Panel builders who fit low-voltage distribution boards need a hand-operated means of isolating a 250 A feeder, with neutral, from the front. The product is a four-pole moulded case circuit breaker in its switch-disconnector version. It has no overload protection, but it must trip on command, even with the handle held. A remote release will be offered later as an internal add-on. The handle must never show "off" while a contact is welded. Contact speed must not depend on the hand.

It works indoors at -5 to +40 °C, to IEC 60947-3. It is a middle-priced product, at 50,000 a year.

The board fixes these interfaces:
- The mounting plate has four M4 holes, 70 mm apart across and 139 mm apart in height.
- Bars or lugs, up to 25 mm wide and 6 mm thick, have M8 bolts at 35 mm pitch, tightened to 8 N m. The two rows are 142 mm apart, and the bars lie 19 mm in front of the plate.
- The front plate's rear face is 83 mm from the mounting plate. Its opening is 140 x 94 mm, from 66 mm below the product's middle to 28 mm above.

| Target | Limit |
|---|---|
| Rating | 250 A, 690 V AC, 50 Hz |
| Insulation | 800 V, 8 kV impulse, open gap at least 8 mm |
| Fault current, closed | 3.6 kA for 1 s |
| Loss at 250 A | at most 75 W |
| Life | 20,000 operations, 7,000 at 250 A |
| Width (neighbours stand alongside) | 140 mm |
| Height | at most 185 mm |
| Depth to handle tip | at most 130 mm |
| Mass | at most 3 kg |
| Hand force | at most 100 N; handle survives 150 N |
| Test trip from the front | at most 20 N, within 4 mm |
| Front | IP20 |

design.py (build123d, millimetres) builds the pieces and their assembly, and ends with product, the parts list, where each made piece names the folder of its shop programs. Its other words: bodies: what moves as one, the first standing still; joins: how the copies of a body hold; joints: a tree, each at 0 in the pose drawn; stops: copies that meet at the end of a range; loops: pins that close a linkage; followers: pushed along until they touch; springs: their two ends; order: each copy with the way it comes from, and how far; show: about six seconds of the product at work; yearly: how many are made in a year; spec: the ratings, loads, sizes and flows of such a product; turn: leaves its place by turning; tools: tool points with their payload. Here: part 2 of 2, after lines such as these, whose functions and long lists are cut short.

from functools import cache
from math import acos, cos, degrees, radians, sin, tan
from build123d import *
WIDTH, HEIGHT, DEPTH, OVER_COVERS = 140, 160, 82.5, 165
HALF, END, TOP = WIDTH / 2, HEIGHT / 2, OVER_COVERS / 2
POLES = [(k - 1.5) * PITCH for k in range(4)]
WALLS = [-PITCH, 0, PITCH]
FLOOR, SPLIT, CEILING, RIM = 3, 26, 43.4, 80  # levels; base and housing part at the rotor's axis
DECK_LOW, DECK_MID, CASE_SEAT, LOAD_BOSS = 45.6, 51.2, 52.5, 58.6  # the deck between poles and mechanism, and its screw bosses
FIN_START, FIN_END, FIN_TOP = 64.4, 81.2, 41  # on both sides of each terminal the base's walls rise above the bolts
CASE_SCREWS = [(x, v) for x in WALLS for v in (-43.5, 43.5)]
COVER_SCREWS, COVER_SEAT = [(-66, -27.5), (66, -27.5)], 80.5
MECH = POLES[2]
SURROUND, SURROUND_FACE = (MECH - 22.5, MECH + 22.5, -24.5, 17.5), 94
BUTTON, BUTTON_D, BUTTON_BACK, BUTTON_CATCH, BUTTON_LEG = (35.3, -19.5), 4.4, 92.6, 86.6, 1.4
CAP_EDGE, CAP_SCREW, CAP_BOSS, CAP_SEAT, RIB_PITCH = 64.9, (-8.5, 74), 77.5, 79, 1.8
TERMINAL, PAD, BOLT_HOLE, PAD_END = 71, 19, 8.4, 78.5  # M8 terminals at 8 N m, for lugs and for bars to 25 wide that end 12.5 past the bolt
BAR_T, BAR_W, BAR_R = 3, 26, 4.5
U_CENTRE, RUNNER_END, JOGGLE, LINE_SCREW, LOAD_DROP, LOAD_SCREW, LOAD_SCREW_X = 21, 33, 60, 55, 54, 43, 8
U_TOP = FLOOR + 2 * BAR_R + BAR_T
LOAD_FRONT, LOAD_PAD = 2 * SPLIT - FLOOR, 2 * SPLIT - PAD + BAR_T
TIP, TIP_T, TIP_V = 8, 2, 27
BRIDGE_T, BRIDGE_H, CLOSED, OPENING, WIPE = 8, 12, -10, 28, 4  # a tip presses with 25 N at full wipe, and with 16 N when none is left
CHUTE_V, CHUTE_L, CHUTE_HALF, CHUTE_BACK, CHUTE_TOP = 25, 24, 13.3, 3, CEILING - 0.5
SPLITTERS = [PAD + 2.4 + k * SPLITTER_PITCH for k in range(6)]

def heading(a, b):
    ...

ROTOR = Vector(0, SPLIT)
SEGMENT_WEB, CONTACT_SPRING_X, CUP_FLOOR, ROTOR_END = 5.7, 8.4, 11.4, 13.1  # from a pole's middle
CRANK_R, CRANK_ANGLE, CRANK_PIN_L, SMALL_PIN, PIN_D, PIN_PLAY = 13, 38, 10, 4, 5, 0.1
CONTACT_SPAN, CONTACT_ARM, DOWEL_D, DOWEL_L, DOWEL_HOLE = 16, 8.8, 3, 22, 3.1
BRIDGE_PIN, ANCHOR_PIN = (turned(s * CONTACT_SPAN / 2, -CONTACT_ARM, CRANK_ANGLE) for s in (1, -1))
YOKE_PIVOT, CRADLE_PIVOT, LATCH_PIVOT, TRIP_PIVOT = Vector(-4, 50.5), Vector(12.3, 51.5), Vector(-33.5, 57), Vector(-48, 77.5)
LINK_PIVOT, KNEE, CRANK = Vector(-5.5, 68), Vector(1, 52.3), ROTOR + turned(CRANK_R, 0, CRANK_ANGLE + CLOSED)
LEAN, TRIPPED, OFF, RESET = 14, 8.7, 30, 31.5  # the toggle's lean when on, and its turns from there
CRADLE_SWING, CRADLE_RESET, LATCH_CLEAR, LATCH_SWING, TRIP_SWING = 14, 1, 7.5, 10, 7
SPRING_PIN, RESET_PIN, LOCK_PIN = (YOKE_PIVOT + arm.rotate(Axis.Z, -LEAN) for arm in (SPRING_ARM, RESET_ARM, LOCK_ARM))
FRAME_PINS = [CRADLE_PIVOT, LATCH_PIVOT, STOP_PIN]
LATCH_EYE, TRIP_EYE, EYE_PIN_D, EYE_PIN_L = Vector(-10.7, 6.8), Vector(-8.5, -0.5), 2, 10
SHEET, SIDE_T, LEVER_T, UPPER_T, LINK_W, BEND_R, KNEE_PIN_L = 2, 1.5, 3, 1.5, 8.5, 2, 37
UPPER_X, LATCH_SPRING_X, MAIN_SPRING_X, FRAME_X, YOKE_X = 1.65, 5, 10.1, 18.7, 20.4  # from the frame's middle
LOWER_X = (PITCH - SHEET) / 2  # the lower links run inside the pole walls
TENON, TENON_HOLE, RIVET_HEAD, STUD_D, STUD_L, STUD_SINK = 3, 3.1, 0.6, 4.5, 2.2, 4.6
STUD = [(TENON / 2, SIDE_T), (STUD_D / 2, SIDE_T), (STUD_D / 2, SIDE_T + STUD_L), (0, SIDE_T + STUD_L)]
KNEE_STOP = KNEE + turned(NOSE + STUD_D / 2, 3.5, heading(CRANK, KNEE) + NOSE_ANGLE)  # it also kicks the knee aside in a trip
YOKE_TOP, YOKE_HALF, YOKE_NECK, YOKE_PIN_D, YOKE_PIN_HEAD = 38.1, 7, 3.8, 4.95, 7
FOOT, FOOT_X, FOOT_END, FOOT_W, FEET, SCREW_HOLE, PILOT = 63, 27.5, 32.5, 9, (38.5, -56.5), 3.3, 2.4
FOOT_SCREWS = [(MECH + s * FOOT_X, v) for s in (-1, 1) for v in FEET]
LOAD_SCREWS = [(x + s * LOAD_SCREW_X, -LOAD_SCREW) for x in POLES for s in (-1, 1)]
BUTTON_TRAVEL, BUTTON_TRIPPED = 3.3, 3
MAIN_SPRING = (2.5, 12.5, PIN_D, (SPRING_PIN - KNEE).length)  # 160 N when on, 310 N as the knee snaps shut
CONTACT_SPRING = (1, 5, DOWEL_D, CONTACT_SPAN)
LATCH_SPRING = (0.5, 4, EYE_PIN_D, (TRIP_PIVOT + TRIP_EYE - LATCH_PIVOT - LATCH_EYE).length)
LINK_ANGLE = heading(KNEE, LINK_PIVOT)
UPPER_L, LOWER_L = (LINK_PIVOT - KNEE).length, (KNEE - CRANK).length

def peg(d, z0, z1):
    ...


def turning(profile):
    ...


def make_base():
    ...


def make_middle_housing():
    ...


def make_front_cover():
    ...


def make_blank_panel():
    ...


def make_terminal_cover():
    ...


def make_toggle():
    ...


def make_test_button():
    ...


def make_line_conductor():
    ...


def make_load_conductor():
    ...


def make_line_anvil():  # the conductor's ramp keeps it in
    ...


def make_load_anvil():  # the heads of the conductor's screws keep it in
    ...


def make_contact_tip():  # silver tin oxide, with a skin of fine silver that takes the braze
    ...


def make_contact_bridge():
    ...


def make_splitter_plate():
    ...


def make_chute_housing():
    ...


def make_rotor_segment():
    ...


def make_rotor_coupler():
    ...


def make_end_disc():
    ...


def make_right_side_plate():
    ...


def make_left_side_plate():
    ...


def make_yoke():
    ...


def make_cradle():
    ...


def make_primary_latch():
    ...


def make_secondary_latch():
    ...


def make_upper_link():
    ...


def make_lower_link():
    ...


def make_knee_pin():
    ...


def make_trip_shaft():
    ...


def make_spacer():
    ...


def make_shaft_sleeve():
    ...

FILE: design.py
def shouldered_pin(d, half, grip):
    """A pin whose tenons are riveted over two sheets."""
    end = [(d / 2, half), (TENON / 2, half), (TENON / 2, half + grip), (0.75 * TENON, half + grip),
           (0.75 * TENON, half + grip + RIVET_HEAD), (0, half + grip + RIVET_HEAD)]
    return turning([(r, -z) for r, z in end[::-1]] + end)


def make_frame_pin():
    return shouldered_pin(PIN_D, FRAME_X, SIDE_T)


def make_link_pin():
    return shouldered_pin(SMALL_PIN, UPPER_X, UPPER_T)


def make_yoke_pin():
    end = [(YOKE_PIN_D / 2, YOKE_X + SHEET), (YOKE_PIN_HEAD / 2, YOKE_X + SHEET), (YOKE_PIN_HEAD / 2, YOKE_X + SHEET + RIVET_HEAD), (0, YOKE_X + SHEET + RIVET_HEAD)]
    return turning([(r, -z) for r, z in end[::-1]] + end)


def make_yoke_stud():
    return turning([(0, 0), (STUD_SINK / 2, 0), (TENON / 2, (STUD_SINK - TENON) / 2), *STUD])


def tension_spring(wire, outside, pin, span):
    """The room of a spring from hook to hook, with an eye for each pin."""
    hook, coil, bore = (pin + wire) / 2, outside / 2, outside / 2 - wire
    end = [(bore, 0), (bore + wire / 10, 0), (coil, hook)]
    with BuildPart() as spring:
        add(turning(end + [(r, span + 2 * hook - z) for r, z in end[::-1]]))
        with Locations((0, 0, hook), (0, 0, hook + span)):
            Cylinder(pin / 2 + 0.01, 2 * outside, rotation=(90, 0, 0), mode=Mode.SUBTRACT)
    return spring.part


def make_main_spring():
    return tension_spring(*MAIN_SPRING)


def make_contact_spring():
    return tension_spring(*CONTACT_SPRING)


def make_latch_spring():
    return tension_spring(*LATCH_SPRING)


def make_tapping_screw(d, length):
    with BuildPart() as screw:
        add(turning([(0, -length), (0.1 * d, -length), (d / 2, 0.8 * d - length), (d / 2, 0), (0.95 * d, 0), (0.95 * d, 0.48 * d), (0.63 * d, 0.83 * d), (0, 0.83 * d)]))
        with Locations(Location((0, 0, 0.83 * d), 0), Location((0, 0, 0.83 * d), 90)):
            Box(d, 0.22 * d, d, mode=Mode.SUBTRACT)
    return screw.part


def make_socket_screw(d, length, head, high, crown, key):
    with BuildPart() as screw:
        add(peg(head, 0, high))
        fillet(screw.edges().sort_by(Axis.Z)[-1], crown)
        add(peg(d, -length, 0))
        with BuildSketch(Plane.XY.offset(high)):
            RegularPolygon(key / 2, 6, major_radius=False)
        extrude(amount=-0.55 * high, mode=Mode.SUBTRACT)
    return screw.part


def make_terminal_nut():
    with BuildPart() as nut:
        with BuildSketch():
            RegularPolygon(6.5, 6, major_radius=False)
            Circle(4, mode=Mode.SUBTRACT)
        extrude(amount=6.8)
    return nut.part


def make_conical_washer(outside, bore, thickness, high):
    with BuildPart() as washer:
        with BuildSketch(Plane.XZ):
            Polygon((outside / 2, 0), (outside / 2, thickness), (bore / 2, high), (bore / 2, high - thickness), align=None)
        revolve(axis=Axis.Z)
    return washer.part


def make_latch_pin():
    with BuildPart() as pin:
        add(peg(EYE_PIN_D, -EYE_PIN_L, 0))
        chamfer(pin.edges().filter_by(GeomType.CIRCLE), 0.45, 0.2)
        Hole(EYE_PIN_D / 2 - 0.4)
        with Locations((0, -EYE_PIN_D / 2, -EYE_PIN_L / 2)):
            Box(0.24, EYE_PIN_D, EYE_PIN_L, mode=Mode.SUBTRACT)
    return pin.part


def make_dowel(d, length):
    with BuildPart() as dowel:
        add(peg(d, 0, length))
        chamfer(dowel.edges().filter_by(GeomType.CIRCLE), d / 10)
    return dowel.part


STAND = Location((0, 0, TOP), (90, 0, 0))  # from its back onto its lower end
UPRIGHT = Rot(-90, 0, 0)
BREAKS = [STAND * Pos(x, 0, SPLIT) * Rot(turn, 0, 0) * Pos(0, 0, -SPLIT) for turn in (0, 180) for x in POLES]  # four upper, four lower


def at(x, point, turn=0):
    """The place of a piece whose axis runs across the poles through (v, d)."""
    return STAND * Plane.YZ.offset(x).location * Location(point, turn)


def spot(x, point):
    return [x, -point.Y, TOP + point.X]


def on_rotor(point):
    return ROTOR + point.rotate(Axis.Z, CLOSED)


def hook_ends(spring, x, a, b):
    reach = (b - a).normalized() * (spring[0] + spring[2]) / 2
    return spot(x, a - reach), spot(x, b + reach)


def hooked(start, end):
    way = Vector(end) - Vector(start)
    return Plane(tuple(start), way.cross(Vector(1, 0, 0)), way).location


MAIN_HOOKS = [hook_ends(MAIN_SPRING, MECH + s * MAIN_SPRING_X, KNEE, SPRING_PIN) for s in (-1, 1)]
CONTACT_HOOKS = [hook_ends(CONTACT_SPRING, x + s * CONTACT_SPRING_X, on_rotor(ANCHOR_PIN * e), on_rotor(BRIDGE_PIN * e)) for x in POLES for s in (-1, 1) for e in (1, -1)]
LATCH_HOOKS = hook_ends(LATCH_SPRING, MECH + LATCH_SPRING_X, LATCH_PIVOT + LATCH_EYE, TRIP_PIVOT + TRIP_EYE)

if __name__ == "__main__":
    def copies(piece, places):
        return [place * piece for place in places]

    def lying(points, d):
        return [STAND * Pos(x, v, d) for x, v in points]

    terminals = [(x, s * TERMINAL) for s in (1, -1) for x in POLES]
    from_behind = [place * Rot(180, 0, 0) for place in lying(LOAD_SCREWS, LOAD_FRONT - BAR_T)]
    ends = [STAND * Rot(0, 0, turn) for turn in (0, 180)]
    handle = STAND * Location((MECH, YOKE_PIVOT.X, YOKE_PIVOT.Y), (-LEAN, 0, 0))
    assembly = Compound(children=[
        STAND * make_base(),  # Base-1
        STAND * make_middle_housing(),  # Middle housing-1
        STAND * make_front_cover(),  # Front cover-1
        STAND * make_blank_panel(),  # Blank panel-1
        *copies(make_terminal_cover(), [end * UPRIGHT for end in ends]),  # Terminal cover
        handle * make_toggle(),  # Toggle-1
        STAND * Pos(*BUTTON) * make_test_button(),  # Test button-1
        *copies(make_line_conductor(), BREAKS[:4]),  # Line conductor
        *copies(make_load_conductor(), BREAKS[4:]),  # Load conductor
        *copies(make_line_anvil(), BREAKS[:4]),  # Line anvil
        *copies(make_load_anvil(), BREAKS[4:]),  # Load anvil
        *copies(make_contact_tip(), [b * Pos(0, TIP_V, d) for d in (U_TOP, U_TOP + TIP_T) for b in BREAKS]),  # Contact tip
        *copies(make_contact_bridge(), [at(x - BRIDGE_T / 2, ROTOR) for x in POLES]),  # Contact bridge
        *copies(make_chute_housing(), [b * Pos(0, CHUTE_V) * UPRIGHT for b in BREAKS]),  # Chute housing
        *copies(make_splitter_plate(), [b * Pos(0, CHUTE_V, d) for b in BREAKS for d in SPLITTERS]),  # Splitter plate
        *copies(make_rotor_segment(), [at(x, ROTOR, CLOSED) for x in POLES]),  # Rotor segment
        *copies(make_rotor_coupler(), [at(x, ROTOR, CLOSED + CRANK_ANGLE) for x in WALLS]),  # Rotor coupler
        *copies(make_end_disc(), [at(x, ROTOR, CLOSED + CRANK_ANGLE) * Rot(180 * (x < 0), 0, 0) for x in POLES[::3]]),  # End disc
        *copies(make_dowel(SMALL_PIN, CRANK_PIN_L), [at(x - CRANK_PIN_L / 2, CRANK) for x in WALLS[1:]]),  # Crank pin
        *copies(make_dowel(DOWEL_D, DOWEL_L), [at(x - DOWEL_L / 2, on_rotor(ANCHOR_PIN * e)) for x in POLES for e in (0, 1, -1)]),  # Rotor pin
        *copies(make_dowel(DOWEL_D, DOWEL_L), [at(x - DOWEL_L / 2, on_rotor(BRIDGE_PIN * e)) for x in POLES for e in (1, -1)]),  # Bridge pin
        *copies(make_contact_spring(), [hooked(*h) for h in CONTACT_HOOKS]),  # Contact spring
        STAND * Pos(MECH, 0) * make_left_side_plate(),  # Left side plate-1
        STAND * Pos(MECH, 0) * make_right_side_plate(),  # Right side plate-1
        *copies(make_frame_pin(), [at(MECH, p) for p in FRAME_PINS]),  # Frame pin
        *copies(make_spacer(), [at(MECH - FRAME_X + 0.1, p) for p in FRAME_PINS[:2]] + [at(MECH + LEVER_T / 2 + 0.1, p) for p in FRAME_PINS[:2]]),  # Spacer
        at(MECH - FRAME_X + 0.1, TRIP_PIVOT) * make_shaft_sleeve(),  # Shaft sleeve-1
        handle * make_yoke(),  # Yoke-1
        *copies(make_yoke_stud(), [at(MECH - FRAME_X, YOKE_PIVOT) * Rot(180, 0, 0), at(MECH + FRAME_X, YOKE_PIVOT)]),  # Yoke stud
        *copies(make_yoke_stud(), [at(MECH - FRAME_X - SIDE_T, KNEE_STOP), at(MECH + FRAME_X + SIDE_T, KNEE_STOP) * Rot(180, 0, 0)]),  # Knee stop
        *copies(make_yoke_pin(), [at(MECH, p) for p in (SPRING_PIN, RESET_PIN, LOCK_PIN)]),  # Yoke pin
        at(MECH - LEVER_T / 2, CRADLE_PIVOT) * make_cradle(),  # Cradle-1
        at(MECH, LINK_PIVOT) * make_link_pin(),  # Link pin-1
        *copies(make_upper_link(), [at(MECH + x, KNEE, LINK_ANGLE) for x in (-UPPER_X - UPPER_T, UPPER_X)]),  # Upper link
        *copies(make_lower_link(), [at(MECH + x, CRANK, heading(CRANK, KNEE)) for x in (-LOWER_X - SHEET, LOWER_X)]),  # Lower link
        at(MECH - KNEE_PIN_L / 2, KNEE) * make_knee_pin(),  # Knee pin-1
        *copies(make_main_spring(), [hooked(*h) for h in MAIN_HOOKS]),  # Main spring
        at(MECH - LEVER_T / 2, LATCH_PIVOT) * make_primary_latch(),  # Primary latch-1
        at(MECH - LEVER_T / 2, TRIP_PIVOT) * make_secondary_latch(),  # Secondary latch-1
        *copies(make_latch_pin(), [at(MECH - LEVER_T / 2 + EYE_PIN_L, p) for p in (LATCH_PIVOT + LATCH_EYE, TRIP_PIVOT + TRIP_EYE)]),  # Latch pin
        hooked(*LATCH_HOOKS) * make_latch_spring(),  # Latch spring-1
        STAND * Pos(MECH, TRIP_PIVOT.X, TRIP_PIVOT.Y) * make_trip_shaft(),  # Trip shaft-1
        *copies(make_terminal_nut(), lying(terminals, PAD - BAR_T - 6.8)),  # Terminal nut
        *copies(make_conical_washer(18, 8.4, 2, 2.6), lying(terminals, PAD)),  # Terminal washer
        *copies(make_socket_screw(8, 18, 13, 8, 0.8, 6), lying(terminals, PAD + 2.6)),  # Terminal bolt
        *copies(make_tapping_screw(2.9, 9.5), lying([(x, LINE_SCREW) for x in POLES], PAD) + lying(FOOT_SCREWS, FOOT + SIDE_T) + from_behind),  # Fixing screw
        *copies(make_tapping_screw(3.5, 38), lying(CASE_SCREWS, CASE_SEAT)),  # Case screw
        *copies(make_tapping_screw(2.9, 13), lying(COVER_SCREWS, COVER_SEAT)),  # Cover screw
        handle * Location((0, 0, YOKE_TOP - SHEET), (180, 0, 0)) * make_tapping_screw(2.9, 13),  # Toggle screw-1
        *copies(make_tapping_screw(2, 8), [end * Pos(*CAP_SCREW, CAP_SEAT) for end in ends]),  # Sealing screw
    ])


def named(piece, *numbers):
    return [f"{piece}-{n}" for n in numbers]


def run(piece, count, k=1):
    """The k-th run of so many copies."""
    return named(piece, *range(count * (k - 1) + 1, count * k + 1))


def made(material, finish, *names, **more):
    return {name: {"folder": name.lower().replace(" ", "_"), "material": material, "finish": finish, **more} for name in names}


def hinge(name, on, point, **more):
    return {"name": name, "type": "hinge", "on": on, "moves": name, "at": spot(MECH, point), "axis": RIGHT, **more}


def put(names, way, travel):
    return {"put": [names] if isinstance(names, str) else names, "from": way, "travel": travel}


def knee_fold(cradle):
    """The upper links' turn on the cradle at which the rotor stands fully open."""
    pivot = CRADLE_PIVOT + (LINK_PIVOT - CRADLE_PIVOT).rotate(Axis.Z, cradle)
    crank = ROTOR + (CRANK - ROTOR).rotate(Axis.Z, OPENING)
    span = (pivot - crank).length
    return heading(crank, pivot) - degrees(acos((UPPER_L ** 2 + span ** 2 - LOWER_L ** 2) / (2 * UPPER_L * span))) - LINK_ANGLE - cradle


def pose(seconds, toggle=0, knee=0, cradle=0, latch=0, button=0):
    return {"move": {"toggle": toggle, "upper links": knee, "cradle": cradle, "latch": latch, "test button": button}, "seconds": seconds}


def slanted(angle):
    return [0, -sin(radians(angle)), cos(radians(angle))]


FRONT, BACK, LEFT, RIGHT, ABOVE, BELOW = [0, -1, 0], [0, 1, 0], [-1, 0, 0], [1, 0, 0], [0, 0, 1], [0, 0, -1]
FOUR, EIGHT = range(1, 5), range(1, 9)
FOLDED = knee_fold(0)
CUPS = ["End disc-1", *run("Rotor coupler", 3), "End disc-2"]

product = {
    "name": "Four-pole 250 A moulded case circuit breaker, switch-disconnector version",
    "yearly": 50000,
    "pieces": {
        **made("BMC", "#b9babc plastic", "Base", "Middle housing"),
        **made("PC V0", "#5b5e5e plastic", "Front cover", "Blank panel", "Terminal cover"),
        **made("PA6-GF30 V0", "#d4d4d4 plastic", "Toggle", "Test button"),
        **made("PA6-GF30 V0", "#d9d0b4 plastic", "Chute housing"),
        **made("BMC", "#303030 plastic", "Rotor segment", "Rotor coupler", "End disc", "Trip shaft", "Line anvil", "Load anvil"),
        **made("copper ETP", "silver", "Line conductor", "Load conductor", "Contact bridge"),
        **made("silver contact AgSnO2", "silver", "Contact tip"),
        **made("steel DC01", "zinc steel", "Splitter plate"),
        **made("pressure vessel steel P355", "zinc steel", "Left side plate", "Right side plate", "Yoke"),
        **made("steel C45", "blackened steel", "Cradle", "Primary latch", "Secondary latch", "Upper link", "Lower link"),
        **made("hardened shaft steel", "ground steel", "Knee pin"),
        **made("bolt steel 23MnB4", "zinc steel", "Link pin", "Yoke stud", set=True),
        **made("bolt steel 23MnB4", "zinc steel", "Knee stop", set=True, folder="yoke_stud"),
        **made("alloy steel 42CrMo4", "zinc steel", "Frame pin", "Yoke pin", set=True),
        **made("brass C260", "brass", "Spacer", "Shaft sleeve"),
        **made("spring steel", "steel", "Main spring", "Contact spring", "Latch spring"),
        "Rotor pin": {"bought": "ISO2338 3x22"},
        "Bridge pin": {"bought": "ISO2338 3x22"},
        "Crank pin": {"bought": "hardened dowel pin 4 m6 x 10, steel, ISO 8734", "material": "hardened steel, 60 HRC", "finish": "ground steel", "grams": 1},
        "Latch pin": {"bought": "slotted spring pin ISO 8752 2 x 10, heavy duty, 2.82 kN", "material": "spring steel", "finish": "blackened steel", "grams": 0.15},
        "Terminal nut": {"bought": "ISO4032 M8"},
        "Terminal washer": {"bought": "conical spring washer DIN 6796 for M8, 18 x 8.4 x 2", "material": "spring steel", "finish": "zinc steel", "grams": 3.1},
        "Terminal bolt": {"bought": "ISO4762 M8x18"},  # for bars and lugs to 6 thick; thicker ones take M8x22
        "Fixing screw": {"bought": "TAPPING 2.9x9.5"},
        "Case screw": {"bought": "TAPPING 3.5x38"},
        "Cover screw": {"bought": "TAPPING 2.9x13"},
        "Toggle screw": {"bought": "TAPPING 2.9x13"},
        "Sealing screw": {"bought": "TAPPING 2x8", "finish": "blackened steel"},
    },
    "bodies": {
        "case": ["Base-1"],
        "toggle": ["Toggle-1", "Yoke-1", "Toggle screw-1", *run("Yoke pin", 3)],
        "rotor": [*run("Rotor segment", 4), *CUPS, *run("Crank pin", 2), *run("Rotor pin", 12), *run("Contact spring", 16)],
        **{f"bridge {k}": [f"Contact bridge-{k}", *named("Contact tip", k + 8, k + 12), *run("Bridge pin", 2, k)] for k in FOUR},
        "cradle": ["Cradle-1"],
        "upper links": [*run("Upper link", 2), "Link pin-1", "Knee pin-1"],  # a slip pin: the springs hold it in the forks, the side plates shut it in
        "lower links": run("Lower link", 2),
        "latch": ["Primary latch-1", "Latch pin-1"],
        "trip shaft": ["Trip shaft-1", "Secondary latch-1", "Latch pin-2", "Shaft sleeve-1"],  # the sleeve is free on the shaft
        "test button": ["Test button-1"],
    },
    "joins": [
        *[[f"Contact tip-{k + n}", f"{piece}-{k}", "braze"] for k in FOUR  # induction brazed before the copper is silvered
          for n, piece in ((0, "Line conductor"), (4, "Load conductor"), (8, "Contact bridge"), (12, "Contact bridge"))],
        # The plates only wedge lightly in their slots; the case's ribs keep them in
        *[[name, f"Chute housing-{k}", "press"] for k in EIGHT for name in run("Splitter plate", len(SPLITTERS), k)],
        *[[pin, f"{side} side plate-1", "stake"] for k, side in ((1, "Left"), (2, "Right")) for pin in (*run("Frame pin", 3), f"Yoke stud-{k}", f"Knee stop-{k}")],
        *[[pin, "Yoke-1", "stake"] for pin in run("Yoke pin", 3)],
        *[["Link pin-1", link, "stake"] for link in run("Upper link", 2)],
        ["Latch pin-1", "Primary latch-1", "press"], ["Latch pin-2", "Secondary latch-1", "press"],  # spring pins, 2.3 when free, drawn as fitted
        ["Trip shaft-1", "Secondary latch-1", "press"],  # a push fit: the square drives the latch, shoulder and sleeve place it
        *[[f"Rotor segment-{k}", cup, "press"] for k in FOUR for cup in CUPS[k - 1:k + 1]],
        ["Blank panel-1", "Front cover-1", "snap"], ["Test button-1", "Front cover-1", "snap"],
    ],
    "joints": [
        # The lock pin breaks the knee at 21 to 24 degrees, and bars the toggle at 25 to 27 if a contact is welded; the knee snaps shut at 8; the reset pin drives the cradle
        hinge("toggle", "case", YOKE_PIVOT, range=[0, RESET], after={"upper links": FOLDED, "cradle": CRADLE_RESET}),
        hinge("rotor", "case", ROTOR, range=[0, OPENING]),
        *[hinge(f"bridge {k}", "rotor", ROTOR, at=spot(x, ROTOR), range=[-WIPE, 2.5]) for k, x in zip(FOUR, POLES)],
        # As the cradle is reset the knee goes on folding, so that the contacts stay open
        hinge("cradle", "case", CRADLE_PIVOT, range=[-CRADLE_SWING, CRADLE_RESET], holds_by=["Primary latch-1", "Cradle-1"],
              after={"test button": BUTTON_TRAVEL, "latch": LATCH_CLEAR, "upper links": knee_fold(-CRADLE_SWING)}),
        hinge("upper links", "cradle", LINK_PIVOT, range=[FOLDED, 0], after={"cradle": 0}),  # 1 degree further at reset
        hinge("lower links", "rotor", CRANK),
        hinge("latch", "case", LATCH_PIVOT, range=[0, LATCH_SWING], after={"test button": BUTTON_TRAVEL}),  # thrown aside by the cradle's nose
        hinge("trip shaft", "case", TRIP_PIVOT, range=[-TRIP_SWING, 0]),
        {"name": "test button", "type": "slide", "on": "case", "moves": "test button", "at": spot(BUTTON[0], Vector(BUTTON[1], SURROUND_FACE - 2)),
         "axis": BACK, "range": [0, BUTTON_TRAVEL]},
    ],
    "loops": [{"between": ["upper links", "lower links"], "at": spot(MECH, KNEE), "axis": RIGHT}],
    "stops": [
        {"joint": "toggle", "at": 0, "between": ["Yoke pin-2", "Right side plate-1"]},
        {"joint": "toggle", "at": RESET, "between": ["Yoke pin-3", "Right side plate-1"]},
        {"joint": "upper links", "at": 0, "between": ["Lower link-2", "Knee stop-2"]},
        {"joint": "rotor", "at": OPENING, "between": ["Contact bridge-3", "Base-1"]},
        {"joint": "cradle", "at": -CRADLE_SWING, "between": ["Cradle-1", "Frame pin-3"]},
        {"joint": "latch", "at": LATCH_SWING, "between": ["Primary latch-1", "Middle housing-1"]},
        *[{"joint": "test button", "at": end, "between": ["Test button-1", "Front cover-1"]} for end in (0, BUTTON_TRAVEL)],
        {"joint": "trip shaft", "at": -TRIP_SWING, "between": ["Trip shaft-1", "Middle housing-1"]},
    ],
    "followers": [
        *[{"joint": f"bridge {k}", "between": [f"Contact tip-{k + 8}", f"Contact tip-{k}"], "toward": -1} for k in FOUR],
        {"joint": "trip shaft", "between": ["Trip shaft-1", "Test button-1"], "toward": 1},  # when tripped it rests on the primary latch's tail
    ],
    "springs": [
        *[{"copy": f"Main spring-{n + 1}", "from": ["upper links", a], "to": ["toggle", b]} for n, (a, b) in enumerate(MAIN_HOOKS)],
        *[{"copy": f"Contact spring-{n + 1}", "from": ["rotor", a], "to": [f"bridge {n // 4 + 1}", b]} for n, (a, b) in enumerate(CONTACT_HOOKS)],
        {"copy": "Latch spring-1", "from": ["latch", LATCH_HOOKS[0]], "to": ["trip shaft", LATCH_HOOKS[1]]},
    ],
    "order": [
        {"put": ["Base-1"]},
        put(run("Terminal nut", 8), FRONT, 60),
        *[step for k in FOUR for step in (
            {"group": f"line {k}", "steps": [{"put": [f"Line conductor-{k}"]}, put(f"Contact tip-{k}", FRONT, 10), put(f"Line anvil-{k}", LEFT, 30)]},
            put(f"@line {k}", FRONT, 60))],
        put(run("Fixing screw", 4), FRONT, 60),
        *[step for k in EIGHT for step in (
            {"group": f"chute {k}", "steps": [{"put": [f"Chute housing-{k}"]}, put(run("Splitter plate", len(SPLITTERS), k), BELOW if k < 5 else ABOVE, 30)]},
            put(f"@chute {k}", FRONT, 60))],
        {"group": "rotor", "steps": [
            {"put": ["End disc-1"]},
            *[step for k in FOUR for step in (
                {"group": f"pole {k}", "steps": [
                    {"put": [f"Contact bridge-{k}"]}, put(f"Contact tip-{k + 8}", BACK, 10), put(f"Contact tip-{k + 12}", FRONT, 10),
                    put(f"Rotor segment-{k}", slanted(CLOSED), 55), put(run("Rotor pin", 3, k) + run("Bridge pin", 2, k), RIGHT, 30),
                    put(run("Contact spring", 2, 2 * k - 1), LEFT, 10), put(run("Contact spring", 2, 2 * k), RIGHT, 10)]},
                put(f"@pole {k}", RIGHT, 20), put(CUPS[k], RIGHT, 20),
                *([put(f"Lower link-{k - 1}", FRONT, 30), put(f"Crank pin-{k - 1}", RIGHT, 20)] if k in (2, 3) else []))]]},
        put("@rotor", FRONT, 60),
        {"group": "housing", "steps": [
            {"put": ["Middle housing-1"]},
            *[step for k in FOUR for step in (
                {"group": f"load {k}", "steps": [{"put": [f"Load conductor-{k}"]}, put(f"Contact tip-{k + 4}", BACK, 10), put(f"Load anvil-{k}", LEFT, 30)]},
                put(f"@load {k}", BACK, 40))],
            put(run("Fixing screw", 8, 2), BACK, 40)]},
        put("@housing", FRONT, 60),
        put(run("Case screw", 6), FRONT, 70),
        put(run("Main spring", 2), FRONT, 40),
        {"put": ["Knee pin-1"], "path": [[-KNEE_PIN_L - 2, 0, 0], [0, -40, 0]]},
        {"group": "mechanism", "steps": [
            {"put": ["Left side plate-1"]}, put("Yoke stud-1", LEFT, 10), put("Knee stop-1", RIGHT, 10),
            put(run("Frame pin", 3), RIGHT, 10), put(run("Spacer", 2), RIGHT, 45),
            {"group": "cradle", "steps": [{"put": ["Cradle-1"]}, put("Link pin-1", RIGHT, 10), put("Upper link-1", LEFT, 10), put("Upper link-2", RIGHT, 10)]},
            put("@cradle", RIGHT, 45), put("Primary latch-1", RIGHT, 45), put("Latch pin-1", RIGHT, 30), put(run("Spacer", 2, 2), RIGHT, 45),
            {"group": "trip", "steps": [{"put": ["Trip shaft-1"]}, put("Secondary latch-1", LEFT, 30), put("Latch pin-2", LEFT, 20), put("Shaft sleeve-1", LEFT, 30)]},
            put("@trip", RIGHT, 45), put("Latch spring-1", RIGHT, 8),
            {"group": "right plate", "steps": [{"put": ["Right side plate-1"]}, put("Yoke stud-2", RIGHT, 10), put("Knee stop-2", LEFT, 10)]},
            put("@right plate", RIGHT, 20)]},
        {"put": ["@mechanism"], "path": [[0, -12, 0], [0, -38, 3]]},  # its forks go over the knee pin
        put(run("Fixing screw", 4, 2), FRONT, 40),
        {"group": "handle", "steps": [
            {"put": ["Toggle-1"]}, put("Yoke-1", slanted(-90 - LEAN), 20), put("Toggle screw-1", slanted(-90 - LEAN), 60), put(run("Yoke pin", 3), LEFT, 55)]},
        # The springs are hooked on the handle's pin, and hold its notches on the studs
        put("@handle", slanted(90 - LEAN + TRIPPED), 50) | {"turn": {"at": spot(MECH, YOKE_PIVOT), "axis": RIGHT, "angle": TRIPPED}},
        {"group": "cover", "steps": [{"put": ["Front cover-1"]}, put("Test button-1", FRONT, 20), put("Blank panel-1", FRONT, 20)]},
        {"put": ["@cover"], "path": [[0, -6, 0], [0, -40, 10]]},
        put(run("Cover screw", 2), FRONT, 30),
        put(run("Terminal washer", 4), ABOVE, 20), put(run("Terminal washer", 4, 2), BELOW, 20),
        put(run("Terminal bolt", 8), FRONT, 90),
        *[{"put": [f"Terminal cover-{k}"], "path": [[0, -FIN_TOP - 1, 0], [0, 0, 20 * s]]} for k, s in ((1, 1), (2, -1))],
        put(run("Sealing screw", 2), FRONT, 20),
    ],
    "show": [
        pose(0.7, 20), pose(0.15, 22.5, -5), pose(0.1, 24, FOLDED), pose(0.15, OFF, FOLDED),  # snaps open
        pose(0.8, 8, FOLDED), pose(0.2),  # snaps shut
        pose(0.6, button=BUTTON_TRAVEL), pose(0.1, latch=LATCH_CLEAR, button=BUTTON_TRAVEL),
        pose(0.1, 0, -15, -CRADLE_SWING / 2, LATCH_CLEAR, BUTTON_TRAVEL),
        *[pose(seconds, TRIPPED, knee_fold(-CRADLE_SWING), -CRADLE_SWING, LATCH_CLEAR, button) for seconds, button in ((0.15, BUTTON_TRAVEL), (0.6, BUTTON_TRIPPED))],
        *[pose(0.4, toggle, knee, cradle, LATCH_CLEAR, BUTTON_TRIPPED) for toggle, knee, cradle in ((20, knee_fold(-6), -6), (RESET, FOLDED, CRADLE_RESET))],
        *[pose(0.1, RESET, FOLDED, CRADLE_RESET, button=b) for b in (BUTTON_TRIPPED, 0)],
        pose(0.3, OFF, FOLDED),  # reset
        pose(0.8, 8, FOLDED), pose(0.2),
    ],
    "spec": {
        "size": [WIDTH, None, OVER_COVERS], "grams": 2350, "volts": 690, "amps": 250, "hz": 50, "ka": 3.6, "bil_kv": 8, "watts_lost": 66, "cooling": "AN", "ip": 20,
        "mates": [["Line conductor-1", "lug M8"], ["Load conductor-1", "lug M8"]],
        "swap": {"pull": FRONT, "grip": "Middle housing-1", "release": "four M4 screws", "live": False, "tools": True},
        "loads": [{"joint": "toggle", "newtons": 150}],
    },
}
